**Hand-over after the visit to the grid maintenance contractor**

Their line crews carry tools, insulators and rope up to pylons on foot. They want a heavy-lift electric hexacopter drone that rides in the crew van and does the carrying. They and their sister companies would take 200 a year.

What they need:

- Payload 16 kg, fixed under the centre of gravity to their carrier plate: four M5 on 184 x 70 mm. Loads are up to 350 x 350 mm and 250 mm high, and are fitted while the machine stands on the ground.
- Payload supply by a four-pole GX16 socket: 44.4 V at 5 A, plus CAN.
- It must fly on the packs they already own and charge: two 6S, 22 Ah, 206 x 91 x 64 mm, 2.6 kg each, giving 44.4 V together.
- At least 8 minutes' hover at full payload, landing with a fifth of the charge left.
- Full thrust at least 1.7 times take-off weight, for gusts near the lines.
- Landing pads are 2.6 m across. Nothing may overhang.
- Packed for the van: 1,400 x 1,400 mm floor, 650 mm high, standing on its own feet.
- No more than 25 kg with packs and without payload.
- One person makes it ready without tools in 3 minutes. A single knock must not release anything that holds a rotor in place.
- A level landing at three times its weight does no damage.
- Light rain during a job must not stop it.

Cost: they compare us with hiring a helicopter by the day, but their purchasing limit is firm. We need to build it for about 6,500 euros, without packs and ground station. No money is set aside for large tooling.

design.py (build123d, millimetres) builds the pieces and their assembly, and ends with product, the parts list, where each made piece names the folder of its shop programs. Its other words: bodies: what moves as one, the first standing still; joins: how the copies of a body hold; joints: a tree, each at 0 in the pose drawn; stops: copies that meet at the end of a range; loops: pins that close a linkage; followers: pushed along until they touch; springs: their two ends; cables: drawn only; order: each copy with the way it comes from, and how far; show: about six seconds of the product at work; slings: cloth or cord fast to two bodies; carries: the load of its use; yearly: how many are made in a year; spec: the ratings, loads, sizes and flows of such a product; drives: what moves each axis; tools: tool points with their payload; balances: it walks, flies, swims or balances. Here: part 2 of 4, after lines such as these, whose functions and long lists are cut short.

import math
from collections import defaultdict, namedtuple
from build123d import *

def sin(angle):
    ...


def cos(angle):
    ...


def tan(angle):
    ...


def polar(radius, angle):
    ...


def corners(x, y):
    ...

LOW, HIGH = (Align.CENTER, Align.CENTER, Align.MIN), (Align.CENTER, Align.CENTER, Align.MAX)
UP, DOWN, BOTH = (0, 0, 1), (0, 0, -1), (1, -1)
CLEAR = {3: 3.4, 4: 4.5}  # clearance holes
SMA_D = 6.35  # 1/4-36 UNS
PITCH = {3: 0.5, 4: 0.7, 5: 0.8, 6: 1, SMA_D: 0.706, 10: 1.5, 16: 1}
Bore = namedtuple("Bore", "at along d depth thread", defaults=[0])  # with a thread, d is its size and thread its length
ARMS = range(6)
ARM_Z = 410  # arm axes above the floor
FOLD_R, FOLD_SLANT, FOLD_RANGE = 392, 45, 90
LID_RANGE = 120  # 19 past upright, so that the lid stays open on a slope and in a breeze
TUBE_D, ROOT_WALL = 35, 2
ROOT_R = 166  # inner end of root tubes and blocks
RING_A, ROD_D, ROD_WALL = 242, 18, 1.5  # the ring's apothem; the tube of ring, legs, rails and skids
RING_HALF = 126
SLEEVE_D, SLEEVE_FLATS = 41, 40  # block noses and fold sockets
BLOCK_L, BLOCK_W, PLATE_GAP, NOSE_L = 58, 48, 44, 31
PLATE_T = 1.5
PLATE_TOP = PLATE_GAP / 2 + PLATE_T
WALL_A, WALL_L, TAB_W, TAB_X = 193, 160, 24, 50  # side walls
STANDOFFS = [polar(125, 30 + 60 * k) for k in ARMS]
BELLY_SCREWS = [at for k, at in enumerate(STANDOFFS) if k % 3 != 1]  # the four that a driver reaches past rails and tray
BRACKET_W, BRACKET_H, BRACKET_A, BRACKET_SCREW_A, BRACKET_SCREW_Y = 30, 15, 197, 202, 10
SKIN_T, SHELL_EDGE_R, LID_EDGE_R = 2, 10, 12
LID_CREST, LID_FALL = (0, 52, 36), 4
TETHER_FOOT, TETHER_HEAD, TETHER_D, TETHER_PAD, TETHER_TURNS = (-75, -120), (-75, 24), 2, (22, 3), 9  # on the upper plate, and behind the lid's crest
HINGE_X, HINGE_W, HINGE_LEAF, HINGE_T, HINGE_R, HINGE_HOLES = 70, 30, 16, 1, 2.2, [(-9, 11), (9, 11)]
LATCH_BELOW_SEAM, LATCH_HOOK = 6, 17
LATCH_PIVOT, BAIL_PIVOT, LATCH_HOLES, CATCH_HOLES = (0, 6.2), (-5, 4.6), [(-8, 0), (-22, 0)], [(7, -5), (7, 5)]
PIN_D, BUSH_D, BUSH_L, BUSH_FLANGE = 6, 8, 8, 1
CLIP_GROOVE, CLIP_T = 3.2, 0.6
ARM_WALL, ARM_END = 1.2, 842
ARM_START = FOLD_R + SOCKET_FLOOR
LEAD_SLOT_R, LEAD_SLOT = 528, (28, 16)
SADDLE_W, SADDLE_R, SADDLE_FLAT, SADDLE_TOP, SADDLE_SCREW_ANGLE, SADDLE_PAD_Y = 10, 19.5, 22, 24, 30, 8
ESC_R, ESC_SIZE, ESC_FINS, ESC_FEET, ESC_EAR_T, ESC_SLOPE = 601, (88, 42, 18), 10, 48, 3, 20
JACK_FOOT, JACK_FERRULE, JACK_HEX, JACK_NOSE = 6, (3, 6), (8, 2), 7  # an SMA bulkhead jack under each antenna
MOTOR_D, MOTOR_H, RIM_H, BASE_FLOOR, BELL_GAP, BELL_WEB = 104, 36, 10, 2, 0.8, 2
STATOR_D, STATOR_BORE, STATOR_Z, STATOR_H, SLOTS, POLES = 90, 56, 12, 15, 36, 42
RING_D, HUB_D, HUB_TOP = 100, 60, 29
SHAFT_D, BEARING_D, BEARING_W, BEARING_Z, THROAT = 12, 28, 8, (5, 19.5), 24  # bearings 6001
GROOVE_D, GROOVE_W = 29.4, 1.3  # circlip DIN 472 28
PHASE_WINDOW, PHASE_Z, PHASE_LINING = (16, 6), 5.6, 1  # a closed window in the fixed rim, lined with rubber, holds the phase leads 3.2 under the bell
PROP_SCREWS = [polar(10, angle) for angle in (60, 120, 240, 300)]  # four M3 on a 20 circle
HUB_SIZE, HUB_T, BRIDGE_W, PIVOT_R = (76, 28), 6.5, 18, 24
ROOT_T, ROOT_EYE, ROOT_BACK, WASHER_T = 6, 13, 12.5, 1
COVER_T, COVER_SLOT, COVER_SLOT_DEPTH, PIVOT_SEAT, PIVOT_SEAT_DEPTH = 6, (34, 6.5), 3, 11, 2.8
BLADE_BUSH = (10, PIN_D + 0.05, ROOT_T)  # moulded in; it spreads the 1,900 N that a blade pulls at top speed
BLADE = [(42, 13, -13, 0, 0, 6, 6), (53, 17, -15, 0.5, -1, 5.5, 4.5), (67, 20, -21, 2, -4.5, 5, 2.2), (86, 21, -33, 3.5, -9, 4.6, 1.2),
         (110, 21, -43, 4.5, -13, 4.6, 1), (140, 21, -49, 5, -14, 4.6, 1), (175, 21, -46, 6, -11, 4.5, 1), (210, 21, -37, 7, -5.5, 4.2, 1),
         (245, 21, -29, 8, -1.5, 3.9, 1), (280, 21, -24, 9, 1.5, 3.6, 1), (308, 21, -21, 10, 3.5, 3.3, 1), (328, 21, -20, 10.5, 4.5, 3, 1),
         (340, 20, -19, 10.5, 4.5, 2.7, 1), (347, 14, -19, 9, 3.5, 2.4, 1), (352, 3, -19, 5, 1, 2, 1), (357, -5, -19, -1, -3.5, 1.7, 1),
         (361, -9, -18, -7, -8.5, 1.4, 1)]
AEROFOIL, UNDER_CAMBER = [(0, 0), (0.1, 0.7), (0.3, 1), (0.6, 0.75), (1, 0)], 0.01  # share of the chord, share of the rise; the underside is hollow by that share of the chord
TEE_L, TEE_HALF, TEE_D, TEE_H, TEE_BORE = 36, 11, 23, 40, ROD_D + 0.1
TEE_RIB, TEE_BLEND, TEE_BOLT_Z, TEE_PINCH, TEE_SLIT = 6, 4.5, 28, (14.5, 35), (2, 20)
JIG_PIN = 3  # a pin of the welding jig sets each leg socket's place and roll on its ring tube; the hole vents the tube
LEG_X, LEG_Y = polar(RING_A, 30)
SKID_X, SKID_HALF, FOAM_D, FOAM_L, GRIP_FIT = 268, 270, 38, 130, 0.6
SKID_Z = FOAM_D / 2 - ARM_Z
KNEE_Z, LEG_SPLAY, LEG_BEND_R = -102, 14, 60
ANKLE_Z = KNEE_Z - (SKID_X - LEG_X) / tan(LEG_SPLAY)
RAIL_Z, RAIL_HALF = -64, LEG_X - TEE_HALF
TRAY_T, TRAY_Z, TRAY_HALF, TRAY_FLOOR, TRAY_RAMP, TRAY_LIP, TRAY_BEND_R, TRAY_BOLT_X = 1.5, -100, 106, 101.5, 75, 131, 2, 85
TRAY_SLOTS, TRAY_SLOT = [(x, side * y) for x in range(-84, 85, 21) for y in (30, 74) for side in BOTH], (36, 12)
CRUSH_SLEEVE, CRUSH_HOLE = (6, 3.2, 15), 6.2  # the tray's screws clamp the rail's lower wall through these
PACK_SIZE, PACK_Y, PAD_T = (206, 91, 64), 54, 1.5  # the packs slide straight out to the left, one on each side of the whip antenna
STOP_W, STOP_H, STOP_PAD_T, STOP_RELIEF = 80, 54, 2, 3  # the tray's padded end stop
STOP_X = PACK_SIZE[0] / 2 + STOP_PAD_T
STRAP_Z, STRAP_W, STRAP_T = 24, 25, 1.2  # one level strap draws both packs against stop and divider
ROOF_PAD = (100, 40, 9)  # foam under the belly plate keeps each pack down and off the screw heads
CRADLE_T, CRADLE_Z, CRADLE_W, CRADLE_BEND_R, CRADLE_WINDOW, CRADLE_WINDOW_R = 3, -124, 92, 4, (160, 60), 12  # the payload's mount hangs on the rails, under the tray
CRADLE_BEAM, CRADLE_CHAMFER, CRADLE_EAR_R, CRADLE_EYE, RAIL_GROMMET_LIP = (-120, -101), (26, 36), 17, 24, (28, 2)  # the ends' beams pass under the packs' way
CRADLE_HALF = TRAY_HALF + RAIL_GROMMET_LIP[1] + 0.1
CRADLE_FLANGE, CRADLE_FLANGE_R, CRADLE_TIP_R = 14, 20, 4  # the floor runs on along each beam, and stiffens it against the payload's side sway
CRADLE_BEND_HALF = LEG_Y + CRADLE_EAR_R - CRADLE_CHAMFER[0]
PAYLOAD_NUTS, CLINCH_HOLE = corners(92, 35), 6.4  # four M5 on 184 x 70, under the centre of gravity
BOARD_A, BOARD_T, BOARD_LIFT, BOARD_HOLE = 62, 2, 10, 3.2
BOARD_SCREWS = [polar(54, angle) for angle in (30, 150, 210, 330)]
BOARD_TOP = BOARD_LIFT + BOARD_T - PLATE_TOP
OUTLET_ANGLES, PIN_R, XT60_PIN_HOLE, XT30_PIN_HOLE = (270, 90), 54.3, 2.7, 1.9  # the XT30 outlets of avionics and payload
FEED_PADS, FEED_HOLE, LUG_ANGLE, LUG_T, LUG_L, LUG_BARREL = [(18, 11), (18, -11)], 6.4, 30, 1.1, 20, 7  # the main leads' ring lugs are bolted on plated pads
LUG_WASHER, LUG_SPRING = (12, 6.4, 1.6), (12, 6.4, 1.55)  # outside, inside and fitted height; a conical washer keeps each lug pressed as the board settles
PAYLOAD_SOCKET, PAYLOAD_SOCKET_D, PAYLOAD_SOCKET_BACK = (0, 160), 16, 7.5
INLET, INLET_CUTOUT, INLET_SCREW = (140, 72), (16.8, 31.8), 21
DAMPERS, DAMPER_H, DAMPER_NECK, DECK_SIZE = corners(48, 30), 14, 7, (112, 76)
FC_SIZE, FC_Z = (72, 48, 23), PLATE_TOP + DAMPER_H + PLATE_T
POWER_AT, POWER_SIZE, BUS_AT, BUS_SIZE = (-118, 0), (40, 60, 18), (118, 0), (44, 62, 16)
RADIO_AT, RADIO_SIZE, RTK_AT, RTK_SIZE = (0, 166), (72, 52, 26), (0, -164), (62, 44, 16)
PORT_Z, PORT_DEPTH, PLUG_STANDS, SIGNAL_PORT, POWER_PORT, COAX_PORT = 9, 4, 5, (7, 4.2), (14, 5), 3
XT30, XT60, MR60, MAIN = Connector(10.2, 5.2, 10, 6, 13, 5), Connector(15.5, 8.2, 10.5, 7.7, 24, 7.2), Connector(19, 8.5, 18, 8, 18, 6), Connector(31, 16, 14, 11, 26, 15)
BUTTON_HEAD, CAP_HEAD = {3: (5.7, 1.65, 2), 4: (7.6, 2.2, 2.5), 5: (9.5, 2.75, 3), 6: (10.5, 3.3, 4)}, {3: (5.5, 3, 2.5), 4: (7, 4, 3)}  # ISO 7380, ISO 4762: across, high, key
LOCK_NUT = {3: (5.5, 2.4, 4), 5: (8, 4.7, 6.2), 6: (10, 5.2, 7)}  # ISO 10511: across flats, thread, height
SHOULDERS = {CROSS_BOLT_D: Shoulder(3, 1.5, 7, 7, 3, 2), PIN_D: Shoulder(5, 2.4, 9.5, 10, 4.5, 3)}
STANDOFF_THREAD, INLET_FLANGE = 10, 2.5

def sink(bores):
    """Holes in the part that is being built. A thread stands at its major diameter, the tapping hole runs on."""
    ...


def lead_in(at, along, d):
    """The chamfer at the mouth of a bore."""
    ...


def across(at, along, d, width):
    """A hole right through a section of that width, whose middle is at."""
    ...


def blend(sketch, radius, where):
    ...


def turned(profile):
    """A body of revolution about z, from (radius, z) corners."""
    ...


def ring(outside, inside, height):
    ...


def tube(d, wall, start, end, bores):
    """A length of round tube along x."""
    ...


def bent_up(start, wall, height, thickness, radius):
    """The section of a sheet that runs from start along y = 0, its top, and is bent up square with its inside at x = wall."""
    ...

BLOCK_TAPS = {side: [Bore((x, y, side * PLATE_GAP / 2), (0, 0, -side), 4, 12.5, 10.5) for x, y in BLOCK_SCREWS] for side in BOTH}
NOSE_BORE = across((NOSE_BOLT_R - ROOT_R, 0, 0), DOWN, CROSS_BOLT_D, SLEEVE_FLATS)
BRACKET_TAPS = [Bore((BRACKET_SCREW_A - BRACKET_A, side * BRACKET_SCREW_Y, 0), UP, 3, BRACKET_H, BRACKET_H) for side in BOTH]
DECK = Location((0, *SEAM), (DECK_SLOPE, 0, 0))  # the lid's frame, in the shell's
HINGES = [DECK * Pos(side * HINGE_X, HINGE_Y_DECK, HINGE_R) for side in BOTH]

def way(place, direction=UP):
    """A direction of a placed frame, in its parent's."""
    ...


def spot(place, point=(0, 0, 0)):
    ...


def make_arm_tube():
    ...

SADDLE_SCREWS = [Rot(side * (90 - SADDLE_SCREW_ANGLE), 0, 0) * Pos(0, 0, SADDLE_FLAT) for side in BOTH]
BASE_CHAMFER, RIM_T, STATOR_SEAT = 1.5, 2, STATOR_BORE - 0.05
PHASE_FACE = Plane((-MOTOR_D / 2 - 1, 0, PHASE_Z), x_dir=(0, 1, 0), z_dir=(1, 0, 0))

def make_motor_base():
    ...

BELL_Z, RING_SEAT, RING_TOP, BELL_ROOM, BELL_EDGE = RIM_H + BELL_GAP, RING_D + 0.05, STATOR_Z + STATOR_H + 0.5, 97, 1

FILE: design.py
def make_hub_plate():
    with BuildPart() as plate:
        with BuildSketch():
            SlotOverall(*HUB_SIZE)
        extrude(amount=COVER_T)
        with BuildSketch(Plane.XY.offset(COVER_T)):  # the four screws' heads lie in two long slots
            with Locations((0, PROP_SCREWS[0][1]), (0, -PROP_SCREWS[0][1])):
                SlotOverall(*COVER_SLOT)
        extrude(amount=-COVER_SLOT_DEPTH, mode=Mode.SUBTRACT)
        sink([Bore((x, y, 0), UP, CLEAR[3], COVER_T) for x, y in PROP_SCREWS])
        sink([Bore((side * PIVOT_R, 0, COVER_T), DOWN, d, depth) for side in BOTH for d, depth in ((PIN_D, COVER_T), (PIVOT_SEAT, PIVOT_SEAT_DEPTH))])
    return plate.part


def blade(hand):
    """A bought blade about its pivot, leading with its +y edge (hand 1) or its -y edge (hand -1)."""
    with BuildPart() as body:
        for radius, lead, trail, lead_z, trail_z, thick, edge in BLADE:
            hollow = UNDER_CAMBER * (lead - trail) * (1 - edge / thick)
            with BuildSketch(Plane.YZ.offset(radius - PIVOT_R)):
                with BuildLine():
                    for skin, rise in ((edge / 2, hollow + thick - edge), (-edge / 2, hollow)):
                        Spline(*[(lead + (trail - lead) * u, lead_z + (trail_z - lead_z) * u + skin + rise * h) for u, h in AEROFOIL])
                    for y, z in ((lead, lead_z), (trail, trail_z)):
                        Line((y, z - edge / 2), (y, z + edge / 2))
                make_face()
        loft()
        with BuildSketch():
            Circle(ROOT_EYE)
            Rectangle(BLADE[0][0] - PIVOT_R, 2 * ROOT_EYE, align=(Align.MIN, Align.CENTER))
            Circle(BLADE_BUSH[0] / 2, mode=Mode.SUBTRACT)
            split(bisect_by=Plane.YZ.offset(-ROOT_BACK))  # a flat for the gate
        extrude(amount=ROOT_T / 2, both=True)
        if hand < 0:
            mirror(about=Plane.XZ, mode=Mode.REPLACE)
    return body.part


def make_blade_ccw():
    return blade(1)


def make_blade_cw():
    return blade(-1)


# ================================================================ landing gear
SOCKET_BORES = [across((0, 0, TEE_BOLT_Z), (0, -1, 0), CLEAR[3], 2 * TEE_HALF), Bore((TEE_PINCH[0], TEE_RIB, TEE_PINCH[1]), (0, -1, 0), CLEAR[3], TEE_RIB),
                Bore((TEE_PINCH[0], 0, TEE_PINCH[1]), (0, -1, 0), 3, TEE_RIB, TEE_RIB)]
TEE_BORES = SOCKET_BORES + [across((0, 0, 0), (0, -1, 0), CLEAR[3], 2 * TEE_HALF)]
LEG_SOCKET_BORES = SOCKET_BORES + [Bore((0, -TEE_HALF, 0), (0, 1, 0), JIG_PIN, 4)]


def tee_body(bores):
    """A sleeve along x with a slit socket standing on it."""
    with BuildPart() as tee:
        with BuildSketch(Plane.YZ):
            Circle(TEE_HALF)
            Rectangle(2 * TEE_HALF, TEE_HALF, align=(Align.CENTER, Align.MIN))
        extrude(amount=TEE_L / 2, both=True)
        with BuildSketch(Plane.XY.offset(TEE_HALF)) as socket:
            Circle(TEE_D / 2)
            Rectangle(TEE_L, 2 * TEE_HALF, mode=Mode.INTERSECT)
            Rectangle(TEE_L / 2, 2 * TEE_RIB, align=(Align.MIN, Align.CENTER))
            blend(socket, TEE_BLEND, lambda x, y: 0 < x < TEE_D / 2 and abs(abs(y) - TEE_RIB) < 0.01)
        extrude(amount=TEE_H - TEE_HALF)
        with BuildSketch(Plane.YZ):
            with Locations((0, TEE_H)):
                SlotOverall(2 * TEE_SLIT[1], TEE_SLIT[0], rotation=90)
        extrude(amount=TEE_L, mode=Mode.SUBTRACT)
        sink([across((0, 0, 0), (1, 0, 0), TEE_BORE, TEE_L), Bore((0, 0, TEE_H), DOWN, TEE_BORE, TEE_H - TEE_HALF), *bores])
        lead_in((0, 0, TEE_H), DOWN, TEE_BORE)
        lead_in((TEE_L / 2, 0, 0), (-1, 0, 0), TEE_BORE)
    return tee.part


def make_leg_socket():
    return tee_body(LEG_SOCKET_BORES)


def make_tee():
    return tee_body(TEE_BORES)


LEG_PATH = [(0, 0, -TEE_HALF), (0, 0, KNEE_Z), (SKID_X - LEG_X, 0, ANKLE_Z), (SKID_X - LEG_X, 0, SKID_Z + TEE_HALF)]
LEG_BORES = [*[across((0, 0, -TEE_BOLT_Z), (cos(30), side * sin(30), 0), CLEAR[3], ROD_D) for side in BOTH],  # one for each hand, so that all four legs are alike
             across((0, 0, RAIL_Z), (0, 1, 0), CLEAR[3], ROD_D), across((SKID_X - LEG_X, 0, SKID_Z + TEE_BOLT_Z), (1, 0, 0), CLEAR[3], ROD_D)]


def make_leg():
    with BuildPart() as leg:
        with BuildLine():
            FilletPolyline(*LEG_PATH, radius=LEG_BEND_R)
        with BuildSketch(Plane.XY.offset(LEG_PATH[0][2])):
            Circle(ROD_D / 2)
            Circle(ROD_D / 2 - ROD_WALL, mode=Mode.SUBTRACT)
        sweep()
        sink(LEG_BORES)
    return leg.part


SKID_BORES = [across((side * LEG_Y, 0, 0), (0, 1, 0), CLEAR[3], ROD_D) for side in BOTH]
RAIL_BORES = [across((side * x, 0, 0), along, CLEAR[3], ROD_D) for side in BOTH for x, along in ((LEG_X - TEE_BOLT_Z, (0, 1, 0)), (TRAY_BOLT_X, DOWN))]
RAIL_BORES += [Bore((side * TRAY_BOLT_X, 0, ROD_D / 2), DOWN, CRUSH_HOLE, 5) for side in BOTH]


def make_skid():
    return tube(ROD_D, ROD_WALL, -SKID_HALF, SKID_HALF, SKID_BORES)


def make_payload_rail():
    return tube(ROD_D, ROD_WALL, -RAIL_HALF, RAIL_HALF, RAIL_BORES)


def make_skid_sleeve():
    return tube(FOAM_D, (FOAM_D - ROD_D + GRIP_FIT) / 2, 0, FOAM_L, [])


TRAY_RISE = RAIL_Z - ROD_D / 2 - TRAY_Z
STOP_ROOT = STOP_X - TRAY_BEND_R  # where the stop's bend begins


def make_battery_tray():
    """A slotted trough that hangs under the rails by its lips, with an end stop bent up from its floor; z = 0 is its floor's top."""
    top = TRAY_FLOOR + TRAY_RISE / tan(TRAY_RAMP)
    inside = [(TRAY_FLOOR, 0), (top, TRAY_RISE), (TRAY_LIP, TRAY_RISE)]
    outside = [(y + TRAY_T * tan(TRAY_RAMP / 2) * (y < TRAY_LIP), z - TRAY_T) for y, z in inside]
    half = inside + outside[::-1]
    with BuildPart() as tray:
        with BuildSketch(Plane.YZ):
            with BuildSketch(mode=Mode.PRIVATE) as section:
                Polygon(*half, *[(-y, z) for y, z in half[::-1]], align=None)
                for heights, radius in (((0, TRAY_RISE - TRAY_T), TRAY_BEND_R), ((-TRAY_T, TRAY_RISE), TRAY_BEND_R + TRAY_T)):
                    blend(section, radius, lambda y, z: any(math.dist((abs(y), z), corner) < 0.01 for corner in half if corner[0] < TRAY_LIP and corner[1] in heights))
            add(section.sketch)
        extrude(amount=TRAY_HALF, both=True)
        with BuildSketch():
            with Locations(*TRAY_SLOTS):
                SlotOverall(*TRAY_SLOT, rotation=90)
            with Locations((STOP_ROOT - TRAY_T, 0)):
                Rectangle(TRAY_HALF, STOP_W + 2 * STOP_RELIEF, align=(Align.MIN, Align.CENTER))
            with Locations(*corners(TRAY_BOLT_X, LEG_Y)):
                Circle(CLEAR[3] / 2)
        extrude(amount=2 * TRAY_RISE, both=True, mode=Mode.SUBTRACT)
        extrude(Plane.XZ * bent_up(STOP_ROOT - TRAY_T, STOP_X, STOP_H, TRAY_T, TRAY_BEND_R), STOP_W / 2, both=True)
    return tray.part


def cradle_end():
    """An end of the cradle in the centre's y and z: a beam with an ear for each rail."""
    (low, high), (run, rise), outer, inner = CRADLE_BEAM, CRADLE_CHAMFER, LEG_Y + CRADLE_EAR_R, LEG_Y - CRADLE_EAR_R
    half = [(outer - run, low), (outer, low + rise), (outer, RAIL_Z), (inner, RAIL_Z), (inner, high)]
    with BuildSketch() as end:
        Polygon(*half, *[(-y, z) for y, z in half[::-1]], align=None)
        blend(end, 5, lambda y, z: low + 1 < z < RAIL_Z - 1)
        with Locations((LEG_Y, RAIL_Z), (-LEG_Y, RAIL_Z)):
            Circle(CRADLE_EAR_R)
            Circle(CRADLE_EYE / 2, mode=Mode.SUBTRACT)
    return end.sketch


def cradle_floor():
    """The cradle's floor between its bends: a windowed spine with a flange along each end."""
    half = CRADLE_HALF - CRADLE_BEND_R
    with BuildSketch() as floor:
        Rectangle(2 * half, 2 * CRADLE_BEND_HALF)
        with Locations(*[(0, side * (CRADLE_W + CRADLE_BEND_HALF) / 2) for side in BOTH]):
            RectangleRounded(2 * (CRADLE_HALF - CRADLE_FLANGE), CRADLE_BEND_HALF, CRADLE_FLANGE_R, mode=Mode.SUBTRACT)
        blend(floor, CRADLE_TIP_R, lambda x, y: abs(x) < half - 1 and abs(y) > CRADLE_BEND_HALF - 1)
        RectangleRounded(*CRADLE_WINDOW, CRADLE_WINDOW_R, mode=Mode.SUBTRACT)
        with Locations(*PAYLOAD_NUTS):
            Circle(CLINCH_HOLE / 2, mode=Mode.SUBTRACT)
    return floor.sketch


def make_payload_cradle():
    """A windowed floor with the payload's four nuts close to its ends, which are bent up to hang on the rails; z = 0 is the floor's top."""
    with BuildPart() as cradle:
        extrude(Plane.XZ * bent_up(CRADLE_HALF - CRADLE_BEND_R - 1, CRADLE_HALF, CRADLE_BEAM[1] - CRADLE_Z, CRADLE_T, CRADLE_BEND_R), CRADLE_BEND_HALF, both=True)
        extrude(Plane.YZ.offset(CRADLE_HALF) * Pos(0, -CRADLE_Z) * cradle_end(), CRADLE_T, dir=(1, 0, 0))
        mirror(about=Plane.YZ)
        extrude(cradle_floor(), CRADLE_T, dir=DOWN)
    return cradle.part


def make_distribution_board():
    with BuildPart() as board:
        with BuildSketch():
            RegularPolygon(BOARD_A, 12, major_radius=False, rotation=15)
            with Locations(*BOARD_SCREWS):
                Circle(BOARD_HOLE / 2, mode=Mode.SUBTRACT)
            with Locations(*FEED_PADS):
                Circle(FEED_HOLE / 2, mode=Mode.SUBTRACT)
            for count, first, kind, d in ((6, 0, XT60, XT60_PIN_HOLE), (2, OUTLET_ANGLES[0], XT30, XT30_PIN_HOLE)):
                with PolarLocations(PIN_R, count, first):
                    with Locations((0, kind.pins / 2), (0, -kind.pins / 2)):
                        Circle(d / 2, mode=Mode.SUBTRACT)
        extrude(amount=BOARD_T)
    return board.part


# ================================================================ bought: fasteners
def screw(head, d, length, height, key):
    with BuildPart() as body:
        add(turned([(0, -length), (0.4 * d, -length), (d / 2, 0.1 * d - length), (d / 2, 0), (0, 0)]))
        add(head)
        with BuildSketch(Plane.XY.offset(height)):
            RegularPolygon(key / 2, 6, major_radius=False)
        extrude(amount=-0.55 * height, mode=Mode.SUBTRACT)
    return body.part


def make_button_screw(d, length):
    across_head, height, key = BUTTON_HEAD[d]
    r = across_head / 2
    with BuildPart() as head:
        with BuildSketch(Plane.XZ):
            with BuildLine():
                Polyline((0.45 * r, height), (0, height), (0, 0), (r, 0), (r, 0.15 * height))
                RadiusArc((r, 0.15 * height), (0.45 * r, height), -1.1 * r)
            make_face()
        revolve(axis=Axis.Z)
    return screw(head.part, d, length, height, key)


def make_cap_screw(d, length):
    across_head, height, key = CAP_HEAD[d]
    r = across_head / 2
    return screw(turned([(0, 0), (r, 0), (r, 0.9 * height), (0.9 * r, height), (0, height)]), d, length, height, key)


def make_lock_nut(d):
    flats, thread, height = LOCK_NUT[d]
    with BuildPart() as nut:
        with BuildSketch():
            RegularPolygon(flats / 2, 6, major_radius=False)
        extrude(amount=thread)
        add(turned([(0, thread), (0.47 * flats, thread), (0.47 * flats, height - 0.5), (0.4 * flats, height), (0, height)]))
        sink([Bore((0, 0, 0), UP, d, height)])
    return nut.part


def make_shoulder_screw(d, length):
    """The shoulder ends at z = 0."""
    size, neck, tail, head, high, key = SHOULDERS[d]
    r, core, ground = size / 2, size / 2 - 0.75 * PITCH[size], d / 2 - 0.015
    with BuildPart() as body:
        add(turned([(0, -tail), (0.8 * r, -tail), (r, 0.2 * r - tail), (r, -neck), (core, -neck), (core, 0), (ground, 0), (ground, length), (head / 2, length), (head / 2, length + high - 0.4),
                    (head / 2 - 0.4, length + high), (0, length + high)]))
        with BuildSketch(Plane.XY.offset(length + high)):
            RegularPolygon(key / 2, 6, major_radius=False)
        extrude(amount=-high / 2, mode=Mode.SUBTRACT)
    return body.part


def make_set_screw(d, length):
    with BuildPart() as body:
        add(turned([(0, -length), (0.44 * d, -length), (d / 2, 0.06 * d - length), (d / 2, 0), (0, 0)]))
        with BuildSketch():
            RegularPolygon(d / 4, 6, major_radius=False)
        extrude(amount=-0.39 * length, mode=Mode.SUBTRACT)
    return body.part


def make_dowel(d, length):
    r, edge = d / 2, d / 10
    return turned([(0, 0), (r - edge, 0), (r, edge), (r, length - edge), (r - edge, length), (0, length)])


def make_clinch_nut():
    return turned([(2.5, -0.9), (CLINCH_HOLE / 2, -0.9), (CLINCH_HOLE / 2, 0), (4.35, 0), (4.35, 2), (2.5, 2)])


def make_rail_grommet():
    """The cradle's sheet lies from z = 0 up."""
    bore, neck, (lip_d, lip_t) = (ROD_D - GRIP_FIT) / 2, CRADLE_EYE / 2, RAIL_GROMMET_LIP
    half = [(bore, -lip_t), (lip_d / 2, -lip_t), (lip_d / 2, 0), (neck, 0)]
    return turned(half + [(r, CRADLE_T - z) for r, z in half[::-1]])


def make_flanged_bush():
    end = BUSH_FLANGE - BUSH_L
    return turned([(PIN_D / 2, end), (BUSH_D / 2 - 0.2, end), (BUSH_D / 2, end + 0.6), (BUSH_D / 2, 0), (6, 0), (6, BUSH_FLANGE), (PIN_D / 2, BUSH_FLANGE)])


def make_e_clip():
    with BuildPart() as clip:
        with BuildSketch():
            Circle(3.5)
            Circle(CLIP_GROOVE / 2, mode=Mode.SUBTRACT)
            Rectangle(4, 2.7, align=(Align.MIN, Align.CENTER), mode=Mode.SUBTRACT)
        extrude(amount=CLIP_T)
    return clip.part


def make_circlip():
    with BuildPart() as clip:
        with BuildSketch():
            Circle(GROOVE_D / 2)
            with Locations((0, -0.6)):
                Circle(GROOVE_D / 2 - 2.3, mode=Mode.SUBTRACT)
            Rectangle(5.4, GROOVE_D, align=(Align.CENTER, Align.MAX), mode=Mode.SUBTRACT)
            with Locations((4.7, -11.2), (-4.7, -11.2)):
                Circle(2.2)
                Circle(1, mode=Mode.SUBTRACT)
        extrude(amount=1.2)
    return clip.part


def make_blind_rivet():
    """As set, with its broken mandrel in it."""
    grip = SKIN_T + HINGE_T
    return turned([(0, 0.4), (1, 0.4), (1, 1.3), (2, 1.1), (3.15, 0.45), (3.15, 0), (1.5, 0), (1.5, -grip), (2.15, -grip - 0.4), (2.15, -grip - 1.4), (1.4, -grip - 4), (0, -grip - 4)])


def make_frame_standoff():
    with BuildPart() as standoff:
        Cylinder(3, PLATE_GAP, align=LOW)
        sink([Bore((0, 0, 0), UP, 3, STANDOFF_THREAD), Bore((0, 0, PLATE_GAP), DOWN, 3, STANDOFF_THREAD)])
    return standoff.part


def make_tube_plug(d, wall):
    """The tube ends at z = 0."""
    r, bore = d / 2, d / 2 - wall + GRIP_FIT / 2
    return turned([(0, 2), (r - 1, 2), (r, 1), (r, 0), (bore, 0), (bore, -9), (bore - 1, -10), (bore - 2, -10), (bore - 2, 0), (0, 0)])


# ================================================================ bought: latch and hinges
LATCH_W, LATCH_TAIL, LATCH_TOP, BAIL_Y, BAIL_WIRE = 12, -31, 11, 8, 2


def make_latch_base():
    wide = LATCH_W - 2.3
    with BuildPart() as base:
        with BuildSketch(Plane.XZ):  # two ears carry the pivot
            with Locations(LATCH_PIVOT):
                Circle(3.5)
                Rectangle(7, LATCH_PIVOT[1], align=(Align.CENTER, Align.MAX))
        extrude(amount=wide / 2, both=True)
        Box(8, wide - 2, LATCH_TOP, align=LOW, mode=Mode.SUBTRACT)
        with BuildSketch():
            with Locations((-11.75, 0)):
                RectangleRounded(30.5, wide, 0.5)
            with Locations(*LATCH_HOLES):
                Circle(1.6, mode=Mode.SUBTRACT)
        extrude(amount=HINGE_T)
        with BuildSketch(Plane.XZ):
            with Locations(LATCH_PIVOT):
                Circle(1.25)
        extrude(amount=LATCH_W / 2 + 0.7, both=True)
    return base.part


def make_latch_lever():
    with BuildPart() as lever:
        with BuildSketch(Plane.XZ):
            for at, radius in ((LATCH_PIVOT, LATCH_TOP - LATCH_PIVOT[1]), (BAIL_PIVOT, 2), ((-22, LATCH_TOP - 1), 1)):
                with Locations(at):
                    Circle(radius)
            make_hull()
        extrude(amount=LATCH_W / 2, both=True)
        Box(-2 * LATCH_TAIL, LATCH_W - 2, 2 * LATCH_TOP, mode=Mode.SUBTRACT)
        with BuildSketch(Plane.XZ):  # the back, with its finger tab bent up
            Polygon((0, LATCH_TOP), (-26, LATCH_TOP), (LATCH_TAIL, LATCH_TOP + 2), (LATCH_TAIL, LATCH_TOP + 1), (-26, LATCH_TOP - 1), (0, LATCH_TOP - 1), align=None)
        extrude(amount=LATCH_W / 2, both=True)
        sink([across((x, 0, z), (0, 1, 0), d, LATCH_W) for (x, z), d in ((LATCH_PIVOT, 2.6), (BAIL_PIVOT, BAIL_WIRE + 0.1))])
    return lever.part


def make_latch_bail():
    (x, z), end = BAIL_PIVOT, LATCH_HOOK + BAIL_WIRE / 2
    with BuildPart() as bail:
        with BuildLine():
            FilletPolyline((x, 5, z), (x, BAIL_Y, z), (end, BAIL_Y, z), (end, -BAIL_Y, z), (x, -BAIL_Y, z), (x, -5, z), radius=1.5)
        with BuildSketch(Plane((x, 5, z), z_dir=(0, 1, 0))):
            Circle(BAIL_WIRE / 2)
        sweep()
    return bail.part


def make_catch_plate():
    with BuildPart() as catch:
        with BuildSketch():
            with Locations((5.7, 0)):
                RectangleRounded(11, 18, 1.5)
            with Locations(*CATCH_HOLES):
                Circle(1.6, mode=Mode.SUBTRACT)
        extrude(amount=HINGE_T)
        with BuildSketch(Plane.XZ):  # the hook curls over the bail
            with BuildLine():
                Polyline((2, 8.1), (2, 9.1))
                RadiusArc((2, 9.1), (-1, 6.1), -3)
                Polyline((-1, 6.1), (-1, 0), (1, 0), (1, 1), (0, 1), (0, 6.1))
                RadiusArc((0, 6.1), (2, 8.1), 2)
            make_face()
        extrude(amount=4.75, both=True)
    return catch.part


KNUCKLE, HINGE_PIN = 7.5, 2


def hinge_leaf(side):
    with BuildPart() as leaf:
        with BuildSketch(Plane.XY.offset(-HINGE_R)):
            with Locations((0, side * HINGE_LEAF / 2)):
                Rectangle(HINGE_W, HINGE_LEAF)
            with Locations(*[(x, side * y) for x, y in HINGE_HOLES]):
                Circle(1.6, mode=Mode.SUBTRACT)
        extrude(amount=HINGE_T)
        Cylinder(HINGE_R, HINGE_W, rotation=(0, 90, 0))
    return leaf.part


def make_hinge_fixed_leaf():
    """With both outer knuckles and the pin."""
    with BuildPart() as leaf:
        add(hinge_leaf(1))
        Box(2 * KNUCKLE + 0.2, 2 * HINGE_R + 2, 3 * HINGE_R, mode=Mode.SUBTRACT)
        Cylinder(HINGE_PIN / 2, HINGE_W, rotation=(0, 90, 0))
    return leaf.part


def make_hinge_moving_leaf():
    with BuildPart() as leaf:
        add(hinge_leaf(-1))
        with Locations((KNUCKLE + HINGE_W / 2, 0, 0), (-KNUCKLE - HINGE_W / 2, 0, 0)):
            Box(HINGE_W, 2 * HINGE_R + 2, 3 * HINGE_R, mode=Mode.SUBTRACT)
        sink([across((0, 0, 0), (1, 0, 0), HINGE_PIN + 0.1, HINGE_W)])
    return leaf.part


TETHER_TOP = DECK * Location(LID_CREST, (-LID_FALL, 0, 0)) * Pos(*TETHER_HEAD, -SKIN_T)


def make_lid_tether():
    """A coiled cord with a bonding pad at the lid and a stopper knot under the upper plate; it comes taut when the lid is open."""
    knot, end = Vector(*TETHER_FOOT, PLATE_GAP / 2 - 2.5), TETHER_TOP * Pos(0, 0, -TETHER_PAD[1] / 2)
    opened = HINGES[0] * Rot(-LID_RANGE, 0, 0) * HINGES[0].inverse() * end
    start, radius = knot + (0, 0, 8), 0.94 * (opened.position - knot).length / (math.pi * TETHER_TURNS)
    coil = [start + (end.position - start) * t + Vector(polar(radius * sin(180 * t) ** 2, 360 * TETHER_TURNS * t)) for t in (n / (16 * TETHER_TURNS) for n in range(16 * TETHER_TURNS + 1))]
    with BuildPart() as tether:
        with BuildLine():
            Spline(knot, knot + (0, 0, 4), *coil, tangents=[UP, way(TETHER_TOP)])
        with BuildSketch(Plane(knot)):
            Circle(TETHER_D / 2)
        sweep()
        with Locations(knot):
            Sphere(3)
        with Locations(TETHER_TOP):
            Cylinder(TETHER_PAD[0] / 2, TETHER_PAD[1], align=HIGH)
    return tether.part


TOOTH_W, COIL_W, COIL_R, COIL_RISE, MAGNET_W, AIR_GAP = 2.2, 5.4, (32.5, 43), 3, 5.8, 0.5
PHASE_PITCH, PHASE_END = 4.5, 46


def make_stator_core():
    with BuildPart() as core:
        with BuildSketch(Plane.XY.offset(STATOR_Z)):
            Circle(COIL_R[0] - 0.5)
            with PolarLocations(STATOR_D / 2, SLOTS):
                Rectangle(STATOR_D / 2 - COIL_R[0] + 2, TOOTH_W, align=(Align.MAX, Align.CENTER))
                Rectangle(1.5, 6.2, align=(Align.MAX, Align.CENTER))
            Circle(STATOR_D / 2, mode=Mode.INTERSECT)
            Circle(STATOR_BORE / 2, mode=Mode.SUBTRACT)
        extrude(amount=STATOR_H)
    return core.part


def make_stator_winding():
    """A coil on every tooth, the ring that links them, and the sleeve where the three leads leave."""
    low = STATOR_Z - COIL_RISE
    with BuildPart() as winding:
        with BuildSketch(*[Plane.YZ.rotated((0, 0, 360 * k / SLOTS)).offset(COIL_R[0]) for k in range(SLOTS)]):
            with Locations((0, STATOR_Z + STATOR_H / 2)):
                RectangleRounded(COIL_W, STATOR_H + 2 * COIL_RISE, 2)
                Rectangle(TOOTH_W, STATOR_H, mode=Mode.SUBTRACT)
        extrude(amount=COIL_R[1] - COIL_R[0])
        add(Pos(0, 0, low - 1) * ring(2 * COIL_R[1] - 4, 2 * COIL_R[0] + 4, 2))
        with Locations((-PHASE_END, 0, BASE_FLOOR + 0.4)):
            Box(8, PHASE_WINDOW[0] - 2, low - BASE_FLOOR - 1, align=(Align.MIN, Align.CENTER, Align.MIN))
    return winding.part


def make_magnet_ring():
    with BuildPart() as rotor:
        with BuildSketch(Plane.XY.offset(RING_TOP)):
            Circle(RING_D / 2)
            Circle(RING_D / 2 - 2, mode=Mode.SUBTRACT)
            with PolarLocations(STATOR_D / 2 + AIR_GAP, POLES):
                Rectangle(3, MAGNET_W, align=(Align.MIN, Align.CENTER))
        extrude(amount=-STATOR_H - 1)
    return rotor.part


def make_bearing_inner_ring():
    return ring(17.1, SHAFT_D, BEARING_W)


def make_bearing_outer_ring():
    return ring(BEARING_D, 17.2, BEARING_W)


# ================================================================ bought: electrics
ESC_WALL, ESC_LEAD_Z, ESC_HUMP = 1.5, 10, 28


def make_controller_case():
    length, width, height = ESC_SIZE
    with BuildPart() as case:
        with BuildSketch():
            RectangleRounded(2 * ESC_FEET + SADDLE_W, 24, 3)
            with Locations(*corners(ESC_FEET, SADDLE_PAD_Y)):
                Circle(CLEAR[3] / 2, mode=Mode.SUBTRACT)
        extrude(amount=ESC_EAR_T)
        with BuildSketch():
            RectangleRounded(length, width, 3)
        extrude(amount=height)
        with BuildSketch(Plane.XY.offset(ESC_WALL)):
            RectangleRounded(length - 2 * ESC_WALL, width - 2 * ESC_WALL, ESC_WALL)
        extrude(amount=height, mode=Mode.SUBTRACT)
    return case.part


def make_controller_heat_sink():
    """Fins across the outer two thirds, which slope down at the outer end; a hump over the capacitors."""
    length, width, height = ESC_SIZE
    with BuildPart() as cover:
        with BuildSketch(Plane.XY.offset(height)):
            RectangleRounded(length, width, 3)
        extrude(amount=2)
        with BuildSketch(Plane.XY.offset(height + 2)):
            with Locations(((ESC_HUMP - length) / 2 + 1, 0)):
                RectangleRounded(ESC_HUMP - 2, width - 4, 3)
            with Locations((ESC_HUMP / 2, 0)):
                with GridLocations(4.5, 1, 13, 1):
                    Rectangle(1.6, width - 4)
        extrude(amount=ESC_FINS - 2)
        with BuildSketch(Plane.XZ) as side:
            top, run = height + ESC_FINS, (ESC_FINS - 3) / tan(ESC_SLOPE)
            Polygon((-length / 2, height), (length / 2, height), (length / 2, height + 3), (length / 2 - run, top), (4 - length / 2, top), (-length / 2, top - 4), align=None)
            blend(side, 6, lambda x, z: abs(z - top) < 0.01)
        extrude(amount=width, both=True, mode=Mode.INTERSECT)
    return cover.part


def make_controller_board():
    """Eighteen transistors under the fins, and two capacitors."""
    length, width, height = ESC_SIZE
    with BuildPart() as board:
        with Locations((0, 0, height - 2)):
            Box(length - 4 * ESC_WALL, width - 4 * ESC_WALL, 1.6, align=HIGH)
            with Locations((ESC_HUMP / 2, 0, 0)):
                with GridLocations(8.5, 11, 6, 3):
                    Box(6, 8, 2, align=LOW)
        with Locations(*[(ESC_HUMP / 2 + 4 - length / 2, side * 8, height - 9.5) for side in BOTH]):
            Cylinder(6.25, ESC_HUMP - 3, rotation=(0, 90, 0))
    return board.part


def keyed(width, height):
    """A connector's section in the y-z plane: two cut corners keep its poles right."""
    with BuildSketch(Plane.YZ) as section:
        Rectangle(width, height)
        chamfer(section.vertices().group_by(Axis.X)[0], height / 4)
    return section.sketch


def make_socket(kind):
    """The mating face is x = 0, the nose points to +x."""
    with BuildPart() as socket:
        extrude(keyed(kind.width, kind.height), -kind.socket)
        extrude(keyed(kind.width - 2, kind.height - 2), kind.nose)
    return socket.part


def make_plug(kind):
    with BuildPart() as plug:
        extrude(keyed(kind.width, kind.height), kind.plug)
        extrude(keyed(kind.width - 2, kind.height - 2), kind.nose, mode=Mode.SUBTRACT)
    return plug.part


def make_pack_inlet():
    with BuildPart() as inlet:
        add(make_socket(MAIN))
        with BuildSketch(Plane.YZ):
            RectangleRounded(2 * INLET_SCREW + 8, MAIN.height + 4, 4)
            with Locations((INLET_SCREW, 0), (-INLET_SCREW, 0)):
                Circle(CLEAR[3] / 2, mode=Mode.SUBTRACT)
        extrude(amount=-INLET_FLANGE)
    return inlet.part

def make_module_plug(width, height):
    with BuildPart() as plug:
        Box(width, height, PORT_DEPTH, align=HIGH)
        Box(width + 1, height + 1, PLUG_STANDS, align=LOW)
    return plug.part


def make_feed_lug():
    with BuildPart() as lug:
        with BuildSketch():
            Circle(5.5)
            Rectangle(LUG_L / 2 + 3, 5, align=(Align.MIN, Align.CENTER))
            Circle(FEED_HOLE / 2, mode=Mode.SUBTRACT)
        extrude(amount=LUG_T)
        with BuildSketch(Plane.YZ.offset(LUG_L / 2)):
            with Locations((0, LUG_BARREL / 2 + 0.2)):
                Circle(LUG_BARREL / 2)
        extrude(amount=LUG_L / 2)
    return lug.part


def make_payload_socket():
    """The panel lies on its flange at z = 0, and the plug comes from +z."""
    r, back = PAYLOAD_SOCKET_D / 2, -PAYLOAD_SOCKET_BACK
    return turned([(0, back), (r, back), (r, -2.5), (9.5, -2.5), (9.5, 0), (r, 0), (r, 11.5), (6.6, 11.5), (6.6, 9), (0, 9)])


def make_socket_nut():
    with BuildPart() as nut:
        with BuildSketch():
            RegularPolygon(9, 6, major_radius=False)
            Circle(PAYLOAD_SOCKET_D / 2, mode=Mode.SUBTRACT)
        extrude(amount=2)
    return nut.part


def make_coax_plug():
    return turned([(0, -PORT_DEPTH), (COAX_PORT / 2, -PORT_DEPTH), (COAX_PORT / 2, 0), (2.5, 0), (2.5, PLUG_STANDS - 1), (1.5, PLUG_STANDS), (0, PLUG_STANDS)])


def port(size, heading, offset):
    """A socket in the side of a unit that faces that way; z points out of it."""
    return Rot(0, 0, heading) * Pos(size[heading // 90 % 2] / 2, offset, PORT_Z) * Location(Plane.YZ)


FC_PORTS = {f"arm {k}": port(FC_SIZE, heading, offset) for k, (heading, offset) in enumerate([(0, -17), (90, -26), (90, 26), (180, -17), (270, -26), (270, 26)])} | {
    "bus": port(FC_SIZE, 0, 8), "radio": port(FC_SIZE, 90, 0), "power a": port(FC_SIZE, 180, -3.5), "power b": port(FC_SIZE, 180, 13), "rtk": port(FC_SIZE, 270, 0)}
POWER_PORTS = {"power a": port(POWER_SIZE, 0, 3.5), "power b": port(POWER_SIZE, 0, -13), "power radio": port(POWER_SIZE, 90, 0), "lamp 4": port(POWER_SIZE, 270, -12), "lamp 5": port(POWER_SIZE, 270, 12)}
BUS_PORTS = {"controller": port(BUS_SIZE, 180, -8), "puck": port(BUS_SIZE, 90, -10), "payload": port(BUS_SIZE, 90, 10)}
RADIO_PORTS = {"controller": port(RADIO_SIZE, 270, 0), "power": port(RADIO_SIZE, 180, 0)} | {f"coax {k}": port(RADIO_SIZE, 270, x) for k, x in ((3, -27), (4, -14), (5, 14), (0, 27))}
RTK_PORTS = {"controller": port(RTK_SIZE, 90, 0), "coax 0": port(RTK_SIZE, 90, -16), "coax 3": port(RTK_SIZE, 90, 16)}


def unit(size, ports):
    """A cased module with its sockets."""
    with BuildPart() as case:
        with BuildSketch():
            RectangleRounded(*size[:2], 3)
        extrude(amount=size[2])
        chamfer(case.edges().group_by(Axis.Z)[-1], 1)
        for name, at in ports.items():
            with Locations(at):
                if name.startswith("coax"):
                    Cylinder(COAX_PORT / 2, PORT_DEPTH, align=HIGH, mode=Mode.SUBTRACT)
                else:
                    Box(*(POWER_PORT if name.startswith("power") else SIGNAL_PORT), PORT_DEPTH, align=HIGH, mode=Mode.SUBTRACT)
    return case.part


def make_flight_controller():
    with BuildPart() as controller:
        add(unit((*FC_SIZE[:2], 15), FC_PORTS))
        add(unit((38, 38, FC_SIZE[2]), {}))  # the sensor cube
    return controller.part


def make_power_module():
    with BuildPart() as module:
        add(unit(POWER_SIZE, POWER_PORTS))
        with Locations((0, 0, POWER_SIZE[2])):
            with GridLocations(5, 1, 7, 1):
                Box(3, POWER_SIZE[1], 4, align=HIGH, mode=Mode.SUBTRACT)
    return module.part


def make_bus_hub():
    return unit(BUS_SIZE, BUS_PORTS)


def make_radio():
    with BuildPart() as radio:
        add(unit(RADIO_SIZE, RADIO_PORTS))
        with BuildSketch(Plane.XY.offset(RADIO_SIZE[2])):  # the fan's guard
            Circle(18)
            Circle(7, mode=Mode.SUBTRACT)
            with PolarLocations(0, 4, 0, 180):
                Rectangle(40, 1.5, mode=Mode.SUBTRACT)
        extrude(amount=-6, mode=Mode.SUBTRACT)
    return radio.part


def make_rtk_receiver():
    return unit(RTK_SIZE, RTK_PORTS)


def make_damper():
    """A hollow silicone ball whose necks button into both plates."""
    neck, lip, top = DAMPER_NECK / 2, DAMPER_NECK / 2 + 1, DAMPER_H + PLATE_T
    half = [(2, -PLATE_T - 1.5), (neck, -PLATE_T - 1.5), (lip, -PLATE_T), (neck, -PLATE_T), (neck, 0), (5.5, 0), (5.5, 1.5), (7.5, 5)]
    return turned(half + [(r, top - PLATE_T - z) for r, z in half[::-1]])


def make_antenna_jack():
    """Screwed into a saddle up to its hexagon at z = 0; its ferrule takes the lead through the tube's wall."""
    r, (ferrule_d, ferrule_l), (flats, high) = SMA_D / 2, JACK_FERRULE, JACK_HEX
    with BuildPart() as jack:
        add(turned([(0, -JACK_FOOT - ferrule_l), (ferrule_d / 2, -JACK_FOOT - ferrule_l), (ferrule_d / 2, -JACK_FOOT), (r, -JACK_FOOT), (r, high + JACK_NOSE), (2.3, high + JACK_NOSE),
                    (2.3, high + JACK_NOSE - 2), (0, high + JACK_NOSE - 2)]))
        with BuildSketch():
            RegularPolygon(flats / 2, 6, major_radius=False)
        extrude(amount=high)
    return jack.part


def antenna(profile, round_tip):
    """A round antenna with an SMA plug in its foot; z = 0 is its seat."""
    with BuildPart() as body:
        add(turned([(0, JACK_NOSE), (SMA_D / 2, JACK_NOSE), (SMA_D / 2, 0), *profile, (0, profile[-1][1])]))
        fillet(body.edges().group_by(Axis.Z)[-1], round_tip)
    return body.part


MAST_D, MAST_H, MAST_FOOT_T, PUCK_D, PUCK_H, PUCK_BOSS = 8, 74, 3, 70, 16, (14, 8)


def make_helix_antenna():
    return antenna([(6, 0), (13.5, 2), (13.5, 12), (12.5, 13), (10.5, 52)], 2.5)


def make_whip_antenna():
    return antenna([(5, 0), (5, 20), (4, 22), (4, 28), (4.8, 30), (4.5, 58), (3, 181)], 2)


def make_rod_antenna():
    return antenna([(5, 0), (5, 8), (6, 10), (6, 141)], 2)


def make_puck_mast():
    with BuildPart() as mast:
        with BuildSketch():
            RectangleRounded(SADDLE_W, 2 * SADDLE_PAD_Y + 8, 3)
            with Locations((0, SADDLE_PAD_Y), (0, -SADDLE_PAD_Y)):
                Circle(CLEAR[3] / 2, mode=Mode.SUBTRACT)
        extrude(amount=MAST_FOOT_T)
        add(ring(MAST_D, MAST_D - 2, MAST_H))
    return mast.part


def make_satellite_puck():
    """Its boss sits over the mast's end."""
    boss_d, boss_l = PUCK_BOSS
    with BuildPart() as puck:
        Cylinder(PUCK_D / 2, PUCK_H, align=LOW)
        fillet(puck.edges().group_by(Axis.Z)[-1], PUCK_H / 2)
        add(Pos(0, 0, -boss_l) * ring(boss_d, MAST_D + 0.1, boss_l))
    return puck.part


LAMP_DEPTH = 14


def make_arm_lamp():
    """The tube ends at z = 0."""
    bore = TUBE_D / 2 - ARM_WALL - 0.1
    with BuildPart() as lamp:
        with BuildSketch(Plane.XZ):
            with BuildLine():
                Polyline((0, 9), (0, -LAMP_DEPTH), (bore - 1, -LAMP_DEPTH), (bore, 1 - LAMP_DEPTH), (bore, 0), (TUBE_D / 2, 0), (TUBE_D / 2, 2), (16, 2))
                TangentArc((0, 9), (16, 2), tangent=(1, 0))
            make_face()
        revolve(axis=Axis.Z)
        with Locations((0, 0, 5)):  # a small lens over each of its six diodes
            with PolarLocations(9.5, 6):
                Sphere(3)
    return lamp.part


def make_phase_grommet():
    """Lines the window in the motor's rim, with a lip on each side."""
    (length, width), lip = PHASE_WINDOW, 0.6
    with BuildPart() as grommet:
        add(ring(MOTOR_D + 2 * lip, MOTOR_D - 2 * RIM_T - 2 * lip, RIM_H))
        with BuildSketch(PHASE_FACE):
            SlotOverall(length + 2 * lip - 0.2, width + 2 * lip - 0.2)
            SlotOverall(length - 2 * PHASE_LINING, width - 2 * PHASE_LINING, mode=Mode.SUBTRACT)
        extrude(amount=3 * RIM_T, mode=Mode.INTERSECT)
        add(make_motor_base(), mode=Mode.SUBTRACT)
    return grommet.part


def make_lead_grommet():
    """Lines the arm's slot, with a lip inside the tube and one outside."""
    (length, width), lip = LEAD_SLOT, 1
    with BuildPart() as grommet:
        add(tube(TUBE_D + 2 * lip, ARM_WALL + 2 * lip, -length, length, []))
        with BuildSketch():
            SlotOverall(length + 2 * lip, width + 2 * lip)
            SlotOverall(length - 3, width - 3, mode=Mode.SUBTRACT)
        extrude(amount=TUBE_D, mode=Mode.INTERSECT)
        add(Pos(ARM_START - LEAD_SLOT_R, 0, 0) * make_arm_tube(), mode=Mode.SUBTRACT)
    return grommet.part


def make_cable_tie():
    """Drawn round the arm and the motor socket."""
    top, half = TUBE_D / 2 + MR60.height, MR60.width / 2
    touch = math.degrees(math.atan2(top, half) - math.acos(TUBE_D / 2 / math.hypot(top, half)))
    with BuildSketch(Plane.YZ) as bundle:
        Circle(TUBE_D / 2)
        Polygon(polar(TUBE_D / 2, touch), (half, top), (-half, top), polar(TUBE_D / 2, 180 - touch), align=None)
    with BuildPart() as tie:
        with BuildSketch(Plane.YZ):
            add(bundle.sketch_local)
            offset(amount=1.2)
            add(bundle.sketch_local, mode=Mode.SUBTRACT)
        extrude(amount=1.8, both=True)
        with Locations((0, 0, -TUBE_D / 2)):
            Box(6.2, 6.4, 4.6, align=HIGH)
    return tie.part


def make_battery_pack():
    with BuildPart() as pack:
        Box(*PACK_SIZE, align=LOW)
        fillet(pack.edges().filter_by(Axis.X), 4)
    return pack.part


def make_grip_pad():
    with BuildPart() as pad:
        Box(*PACK_SIZE[:2], PAD_T, align=LOW)
    return pad.part


def make_stop_pad():
    with BuildPart() as pad:
        Box(STOP_PAD_T, STOP_W, STOP_H - 2 * TRAY_BEND_R, align=(Align.MAX, Align.CENTER, Align.MIN))
    return pad.part


def make_roof_pad():
    with BuildPart() as pad:
        Box(*ROOF_PAD, align=HIGH)
    return pad.part


def make_pack_divider():
    with BuildPart() as divider:
        Box(PACK_SIZE[0], 2 * PACK_Y - PACK_SIZE[1], STOP_H, align=LOW)
    return divider.part


def make_battery_strap():
    """Level, round both packs and the tray's stop, with its buckle at the open end."""
    x, y = PACK_SIZE[0] / 2, PACK_Y + PACK_SIZE[1] / 2
    half = [(STOP_X + TRAY_T, STOP_W / 2), (x, y), (-x, y)]
    with BuildSketch() as bundle:
        Polygon(*half, *[(u, -v) for u, v in half[::-1]], align=None)
    with BuildPart() as strap:
        with BuildSketch():
            add(bundle.sketch)
            offset(amount=STRAP_T)
            add(bundle.sketch, mode=Mode.SUBTRACT)
        extrude(amount=STRAP_W)
        with Locations((-x - STRAP_T, 0, STRAP_W / 2)):
            Box(4, 22, STRAP_W + 6, align=(Align.MAX, Align.CENTER, Align.CENTER))
    return strap.part


# ================================================================ where every copy stands, and in what order it goes in
PLACES, BODIES = defaultdict(list), defaultdict(list, frame=[])
ORDER, JOINS, JOINTS, STOPS, LOOPS, FOLLOWERS, SPRINGS, DRIVES, CABLES = [], [], [], [], [], [], [], [], []
CENTRE, FLIP = Pos(0, 0, ARM_Z), Rot(180, 0, 0)
ARM = [CENTRE * Rot(0, 0, 60 * k) for k in ARMS]
FOLD = [arm * Pos(FOLD_R, 0, 0) * Rot(-FOLD_SLANT, 0, 0) for arm in ARM]
OUT, IN, TIP = (1, 0, 0), (-1, 0, 0), Location(Plane.YZ)  # TIP turns a part's z to +x
HELIX_ARMS, WHIP_ARMS, LAMP_ARMS, PUCK_ARM = (0, 3), (0, 3), (4, 5), 1


def stand(piece, places, body="frame"):
    """Records copies of a piece, and gives their names."""
    names = [f"{piece}-{len(PLACES[piece]) + n + 1}" for n in range(len(places))]
    PLACES[piece] += places
    BODIES[body] += names
    return names


def fit(steps, piece, places, side=UP, travel=50, body="frame"):
    """Stands copies and adds their steps; each comes from that side of its own frame."""
    names, by_way = stand(piece, places, body), defaultdict(list)
    for name, at in zip(names, places):
        by_way[way(at, side)].append(name)
    steps += [{"put": copies, "from": direction, "travel": travel} for direction, copies in by_way.items()]
    return names


def fit_unit(steps, parts, direction, travel):
    """The pieces of one bought unit, each as (piece, place, body), go in together."""
    names = [stand(piece, [at], body)[0] for piece, at, body in parts]
    steps.append({"put": names, "from": direction, "travel": travel})
    return names


def fit_group(steps, name, group, direction, travel):
    ORDER.append({"group": name, "steps": group})
    steps.append({"put": [f"@{name}"], "from": direction, "travel": travel})


def bolt(steps, piece, d, places, grip, body="frame"):
    """Screws through that grip, with a lock nut each."""
    fit(steps, piece, places, body=body)
    fit(steps, f"Lock nut M{d}", [at * Pos(0, 0, -grip) * FLIP for at in places], travel=12, body=body)


def cross_bolts(places, body="frame"):
    """Shoulder screws through a sleeve's flats, each with a washer and a lock nut."""
    ends = [at * Pos(0, 0, -SLEEVE_FLATS) for at in places]
    fit(main, "Cross bolt", ends, body=body)
    fit(main, "Washer M3", [at * FLIP for at in ends], travel=12, body=body)
    fit(main, "Lock nut M3", [at * FLIP * Pos(0, 0, 0.5) for at in ends], travel=12, body=body)


def join(kind, names, other):
    JOINS.extend([name, other, kind] for name in names)


def mouth(place, bore, depth=0):
    """Where a screw's head bears at a hole, or that far down it."""
    return place * Location(Plane(bore.at, z_dir=-Vector(bore.along))) * Pos(0, 0, -depth)


def hinge(name, on, place, axis, limits=None, **more):
    JOINTS.append({"name": name, "type": "hinge", "on": on, "moves": name, "at": spot(place), "axis": way(place, axis), **({"range": limits} if limits else {}), **more})


def fit_saddles(steps, places, travel, body="frame"):
    for at in places:
        fit(steps, "Saddle", [at], OUT, travel, body)
        fit(steps, "Saddle screw", [at * screw_at * Pos(0, 0, TUBE_D / 2 + 5 - SADDLE_FLAT) for screw_at in SADDLE_SCREWS], travel=20, body=body)


# ---------------------------------------------------------------- the welded star, its blocks and plates
main = []
ROOTS = [fit(main, "Mast root tube" if k in HELIX_ARMS else "Root tube", [ARM[k] * Pos(ROOT_R, 0, 0)])[0] for k in ARMS]
LEG_SOCKETS = []
for k in ARMS:
    side, steps = ARM[k] * Rot(0, 0, 30) * Pos(RING_A, 0, 0), []
    ring_side, = fit(steps, "Ring tube", [side * Rot(0, 0, -90)])
    join("weld", [ROOTS[k], ROOTS[(k + 1) % 6]], ring_side)
    if k % 3 != 1:
        LEG_SOCKETS.append(side * Rot(0, 0, 90) * FLIP)
        join("weld", fit(steps, "Leg socket", LEG_SOCKETS[-1:], OUT, RING_HALF + TEE_L), ring_side)
    fit_group(main, f"ring side {k}", steps, way(side, OUT), 200)
BLOCKS = [arm * Pos(ROOT_R, 0, 0) for arm in ARM]
fit(main, "Root block", BLOCKS, IN, BLOCK_L + NOSE_L + 2)
cross_bolts([mouth(at, NOSE_BORE) for at in BLOCKS])

LOWER, UPPER, BOARD = CENTRE * Pos(0, 0, -PLATE_TOP), CENTRE * Pos(0, 0, PLATE_GAP / 2), CENTRE * Pos(0, 0, BOARD_TOP - BOARD_T)
INLETS = [LOWER * Pos(INLET[0], side * INLET[1], -INLET_FLANGE) * Rot(0, 90, 0) for side in BOTH]
FEEDS = [arm * Pos(BOARD_A, 0, BOARD_TOP + XT60.height / 2) for arm in ARM]
OUTLETS = [CENTRE * Rot(0, 0, angle) * Pos(BOARD_A, 0, BOARD_TOP + XT30.height / 2) for angle in OUTLET_ANGLES]
LUGS = [BOARD * Pos(x, y, BOARD_T) * Rot(0, 0, side * LUG_ANGLE) for side, (x, y) in zip(BOTH, FEED_PADS)]
PAYLOAD_PORT = LOWER * Pos(*PAYLOAD_SOCKET, PLATE_T) * FLIP
steps, belly, soldered = [], [], []
belly_plate, = fit(belly, "Belly plate", [LOWER * Pos(0, 0, -PLATE_T)])
fit(belly, "Board standoff", [LOWER * Pos(x, y, 0) for x, y in BOARD_SCREWS])
fit(belly, "Button screw M3x6", [LOWER * Pos(x, y, -PLATE_T) * FLIP for x, y in BOARD_SCREWS])
board, = fit(soldered, "Distribution board", [BOARD])
FEED_COPIES, outlets = fit(soldered, "XT60 socket", FEEDS), fit(soldered, "XT30 socket", OUTLETS)
join("solder", FEED_COPIES + outlets, board)
for socket, at in zip(outlets, OUTLETS):
    join("press", fit(soldered, "XT30 plug", [at], OUT, 15), socket)  # here and below, a plug is held by its sprung contacts or its latch
fit(soldered, "Feed lug", LUGS)
fit(soldered, "Washer M6", [at * Pos(0, 0, LUG_T) for at in LUGS])
fit(soldered, "Lug spring", [at * Pos(0, 0, LUG_T + LUG_WASHER[2]) for at in LUGS])
bolt(soldered, "Button screw M6x16", 6, [at * Pos(0, 0, -BOARD_T) * FLIP for at in LUGS], BOARD_T + LUG_T + LUG_WASHER[2] + LUG_SPRING[2])
fit_group(belly, "board", soldered, UP, 50)
fit(belly, "Button screw M3x6", [BOARD * Pos(x, y, BOARD_T) for x, y in BOARD_SCREWS])
join("glue", fit(belly, "Roof pad", [LOWER * Pos(0, side * PACK_Y, -PLATE_T) for side in BOTH], DOWN), belly_plate)
fit(steps, "Lower plate", [LOWER])
INLET_COPIES = fit(steps, "Pack inlet", INLETS, OUT)
bolt(steps, "Button screw M3x10", 3, [at * Pos(0, side * INLET_SCREW, 0) * TIP for at in INLETS for side in BOTH], INLET_FLANGE + PLATE_T)
fit(steps, "Payload socket", [PAYLOAD_PORT], DOWN)
fit(steps, "Socket nut", [PAYLOAD_PORT * Pos(0, 0, PLATE_T)], travel=20)
fit_group(main, "lower deck", steps, DOWN, 100)
fit(main, "Button screw M4x10", [mouth(at, tap, -PLATE_T) for at in BLOCKS for tap in BLOCK_TAPS[-1]])
fit(main, "Side wall", [arm * Rot(0, 0, 30) * Pos(WALL_A - PLATE_T / 2, 0, 0) * TIP for arm in ARM], (0, 1, 0))
BRACKETS, steps = [arm * Rot(0, 0, 30) * Pos(BRACKET_A, 0, PLATE_TOP) for arm in ARM], []
upper_plate, = fit(steps, "Upper plate", [UPPER])
fit(steps, "Frame standoff", [LOWER * Pos(x, y, PLATE_T) for x, y in STANDOFFS], DOWN)
fit(steps, "Button screw M3x8", [UPPER * Pos(x, y, PLATE_T) for x, y in STANDOFFS])
fit(steps, "Shell bracket", BRACKETS)
fit(steps, "Button screw M3x8", [mouth(at, tap, -PLATE_T) for at in BRACKETS for tap in BRACKET_TAPS])
dampers = fit(steps, "Damper", [UPPER * Pos(x, y, PLATE_T) for x, y in DAMPERS])
deck, = fit(steps, "Controller deck", [CENTRE * Pos(0, 0, PLATE_TOP + DAMPER_H)])
join("snap", dampers, upper_plate)  # rubber necks and grommets are buttoned in
join("snap", dampers, deck)
fit_group(main, "upper deck", steps, UP, 100)
fit(main, "Button screw M4x10", [mouth(at, tap, -PLATE_T) for at in BLOCKS for tap in BLOCK_TAPS[1]])
fit_group(main, "power deck", belly, DOWN, 60)
fit(main, "Button screw M3x8", [LOWER * Pos(*at, -PLATE_T * (at in BELLY_SCREWS)) * FLIP for at in STANDOFFS])


# ---------------------------------------------------------------- landing gear
def close_tee(steps, at, tee, held):
    """The bolt through a tee's socket, and its pinch screw."""
    bolt(steps, "Button screw M3x28", 3, [mouth(at, SOCKET_BORES[0])], 2 * TEE_HALF)
    fit(steps, "Cap screw M3x12", [mouth(at, SOCKET_BORES[1])])
    join("clamp", [tee], held)


gear, LEGS, RAILS = [], {}, []
TRAY, CRADLE = CENTRE * Pos(0, 0, TRAY_Z), CENTRE * Pos(0, 0, CRADLE_Z)
cradle, = fit(gear, "Payload cradle", [CRADLE])
payload_nuts = fit(gear, "Payload nut", [CRADLE * Pos(x, y, 0) for x, y in PAYLOAD_NUTS], travel=10)
join("press", payload_nuts, cradle)
grommets = {fore: fit(gear, "Rail grommet", [CENTRE * Pos(0, fore * LEG_Y, RAIL_Z) * Rot(0, 0, turn) * Pos(CRADLE_HALF, 0, 0) * TIP for turn in (0, 180)], travel=10) for fore in BOTH}
tray, = fit(gear, "Battery tray", [TRAY], travel=80)
join("glue", fit(gear, "Grip pad", [TRAY * Pos(0, side * PACK_Y, 0) for side in BOTH], travel=80), tray)
join("glue", fit(gear, "Stop pad", [TRAY * Pos(STOP_X, 0, 2 * TRAY_BEND_R)], travel=80) + fit(gear, "Pack divider", [TRAY], travel=80), tray)
for fore in BOTH:
    rail_at = CENTRE * Pos(0, fore * LEG_Y, RAIL_Z)
    RAILS += fit(gear, "Payload rail", [rail_at], OUT, 2 * RAIL_HALF)
    join("snap", grommets[fore], cradle)
    join("press", grommets[fore], RAILS[-1])
    for side in BOTH:
        hand = Rot(0, 0, 90 - 90 * side)
        at = rail_at * hand * Location(Plane((LEG_X, 0, 0), x_dir=DOWN, z_dir=IN))
        close_tee(gear, at, fit(gear, "Tee", [at], DOWN)[0], RAILS[-1])
        LEGS[side, fore], = fit(gear, "Leg", [CENTRE * Pos(side * LEG_X, fore * LEG_Y, 0) * hand], DOWN, 80)
        bolt(gear, "Button screw M3x28", 3, [mouth(at, TEE_BORES[-1])], 2 * TEE_HALF)
sunk = math.sqrt((ROD_D / 2 - ROD_WALL) ** 2 - (CRUSH_SLEEVE[0] / 2) ** 2)
sleeves = [CENTRE * Pos(x, y, RAIL_Z - sunk) for x, y in corners(TRAY_BOLT_X, LEG_Y)]
fit(gear, "Crush sleeve", sleeves, travel=20)
bolt(gear, "Button screw M3x25", 3, [at * Pos(0, 0, CRUSH_SLEEVE[2]) for at in sleeves], CRUSH_SLEEVE[2] - sunk + ROD_D / 2 + TRAY_T)
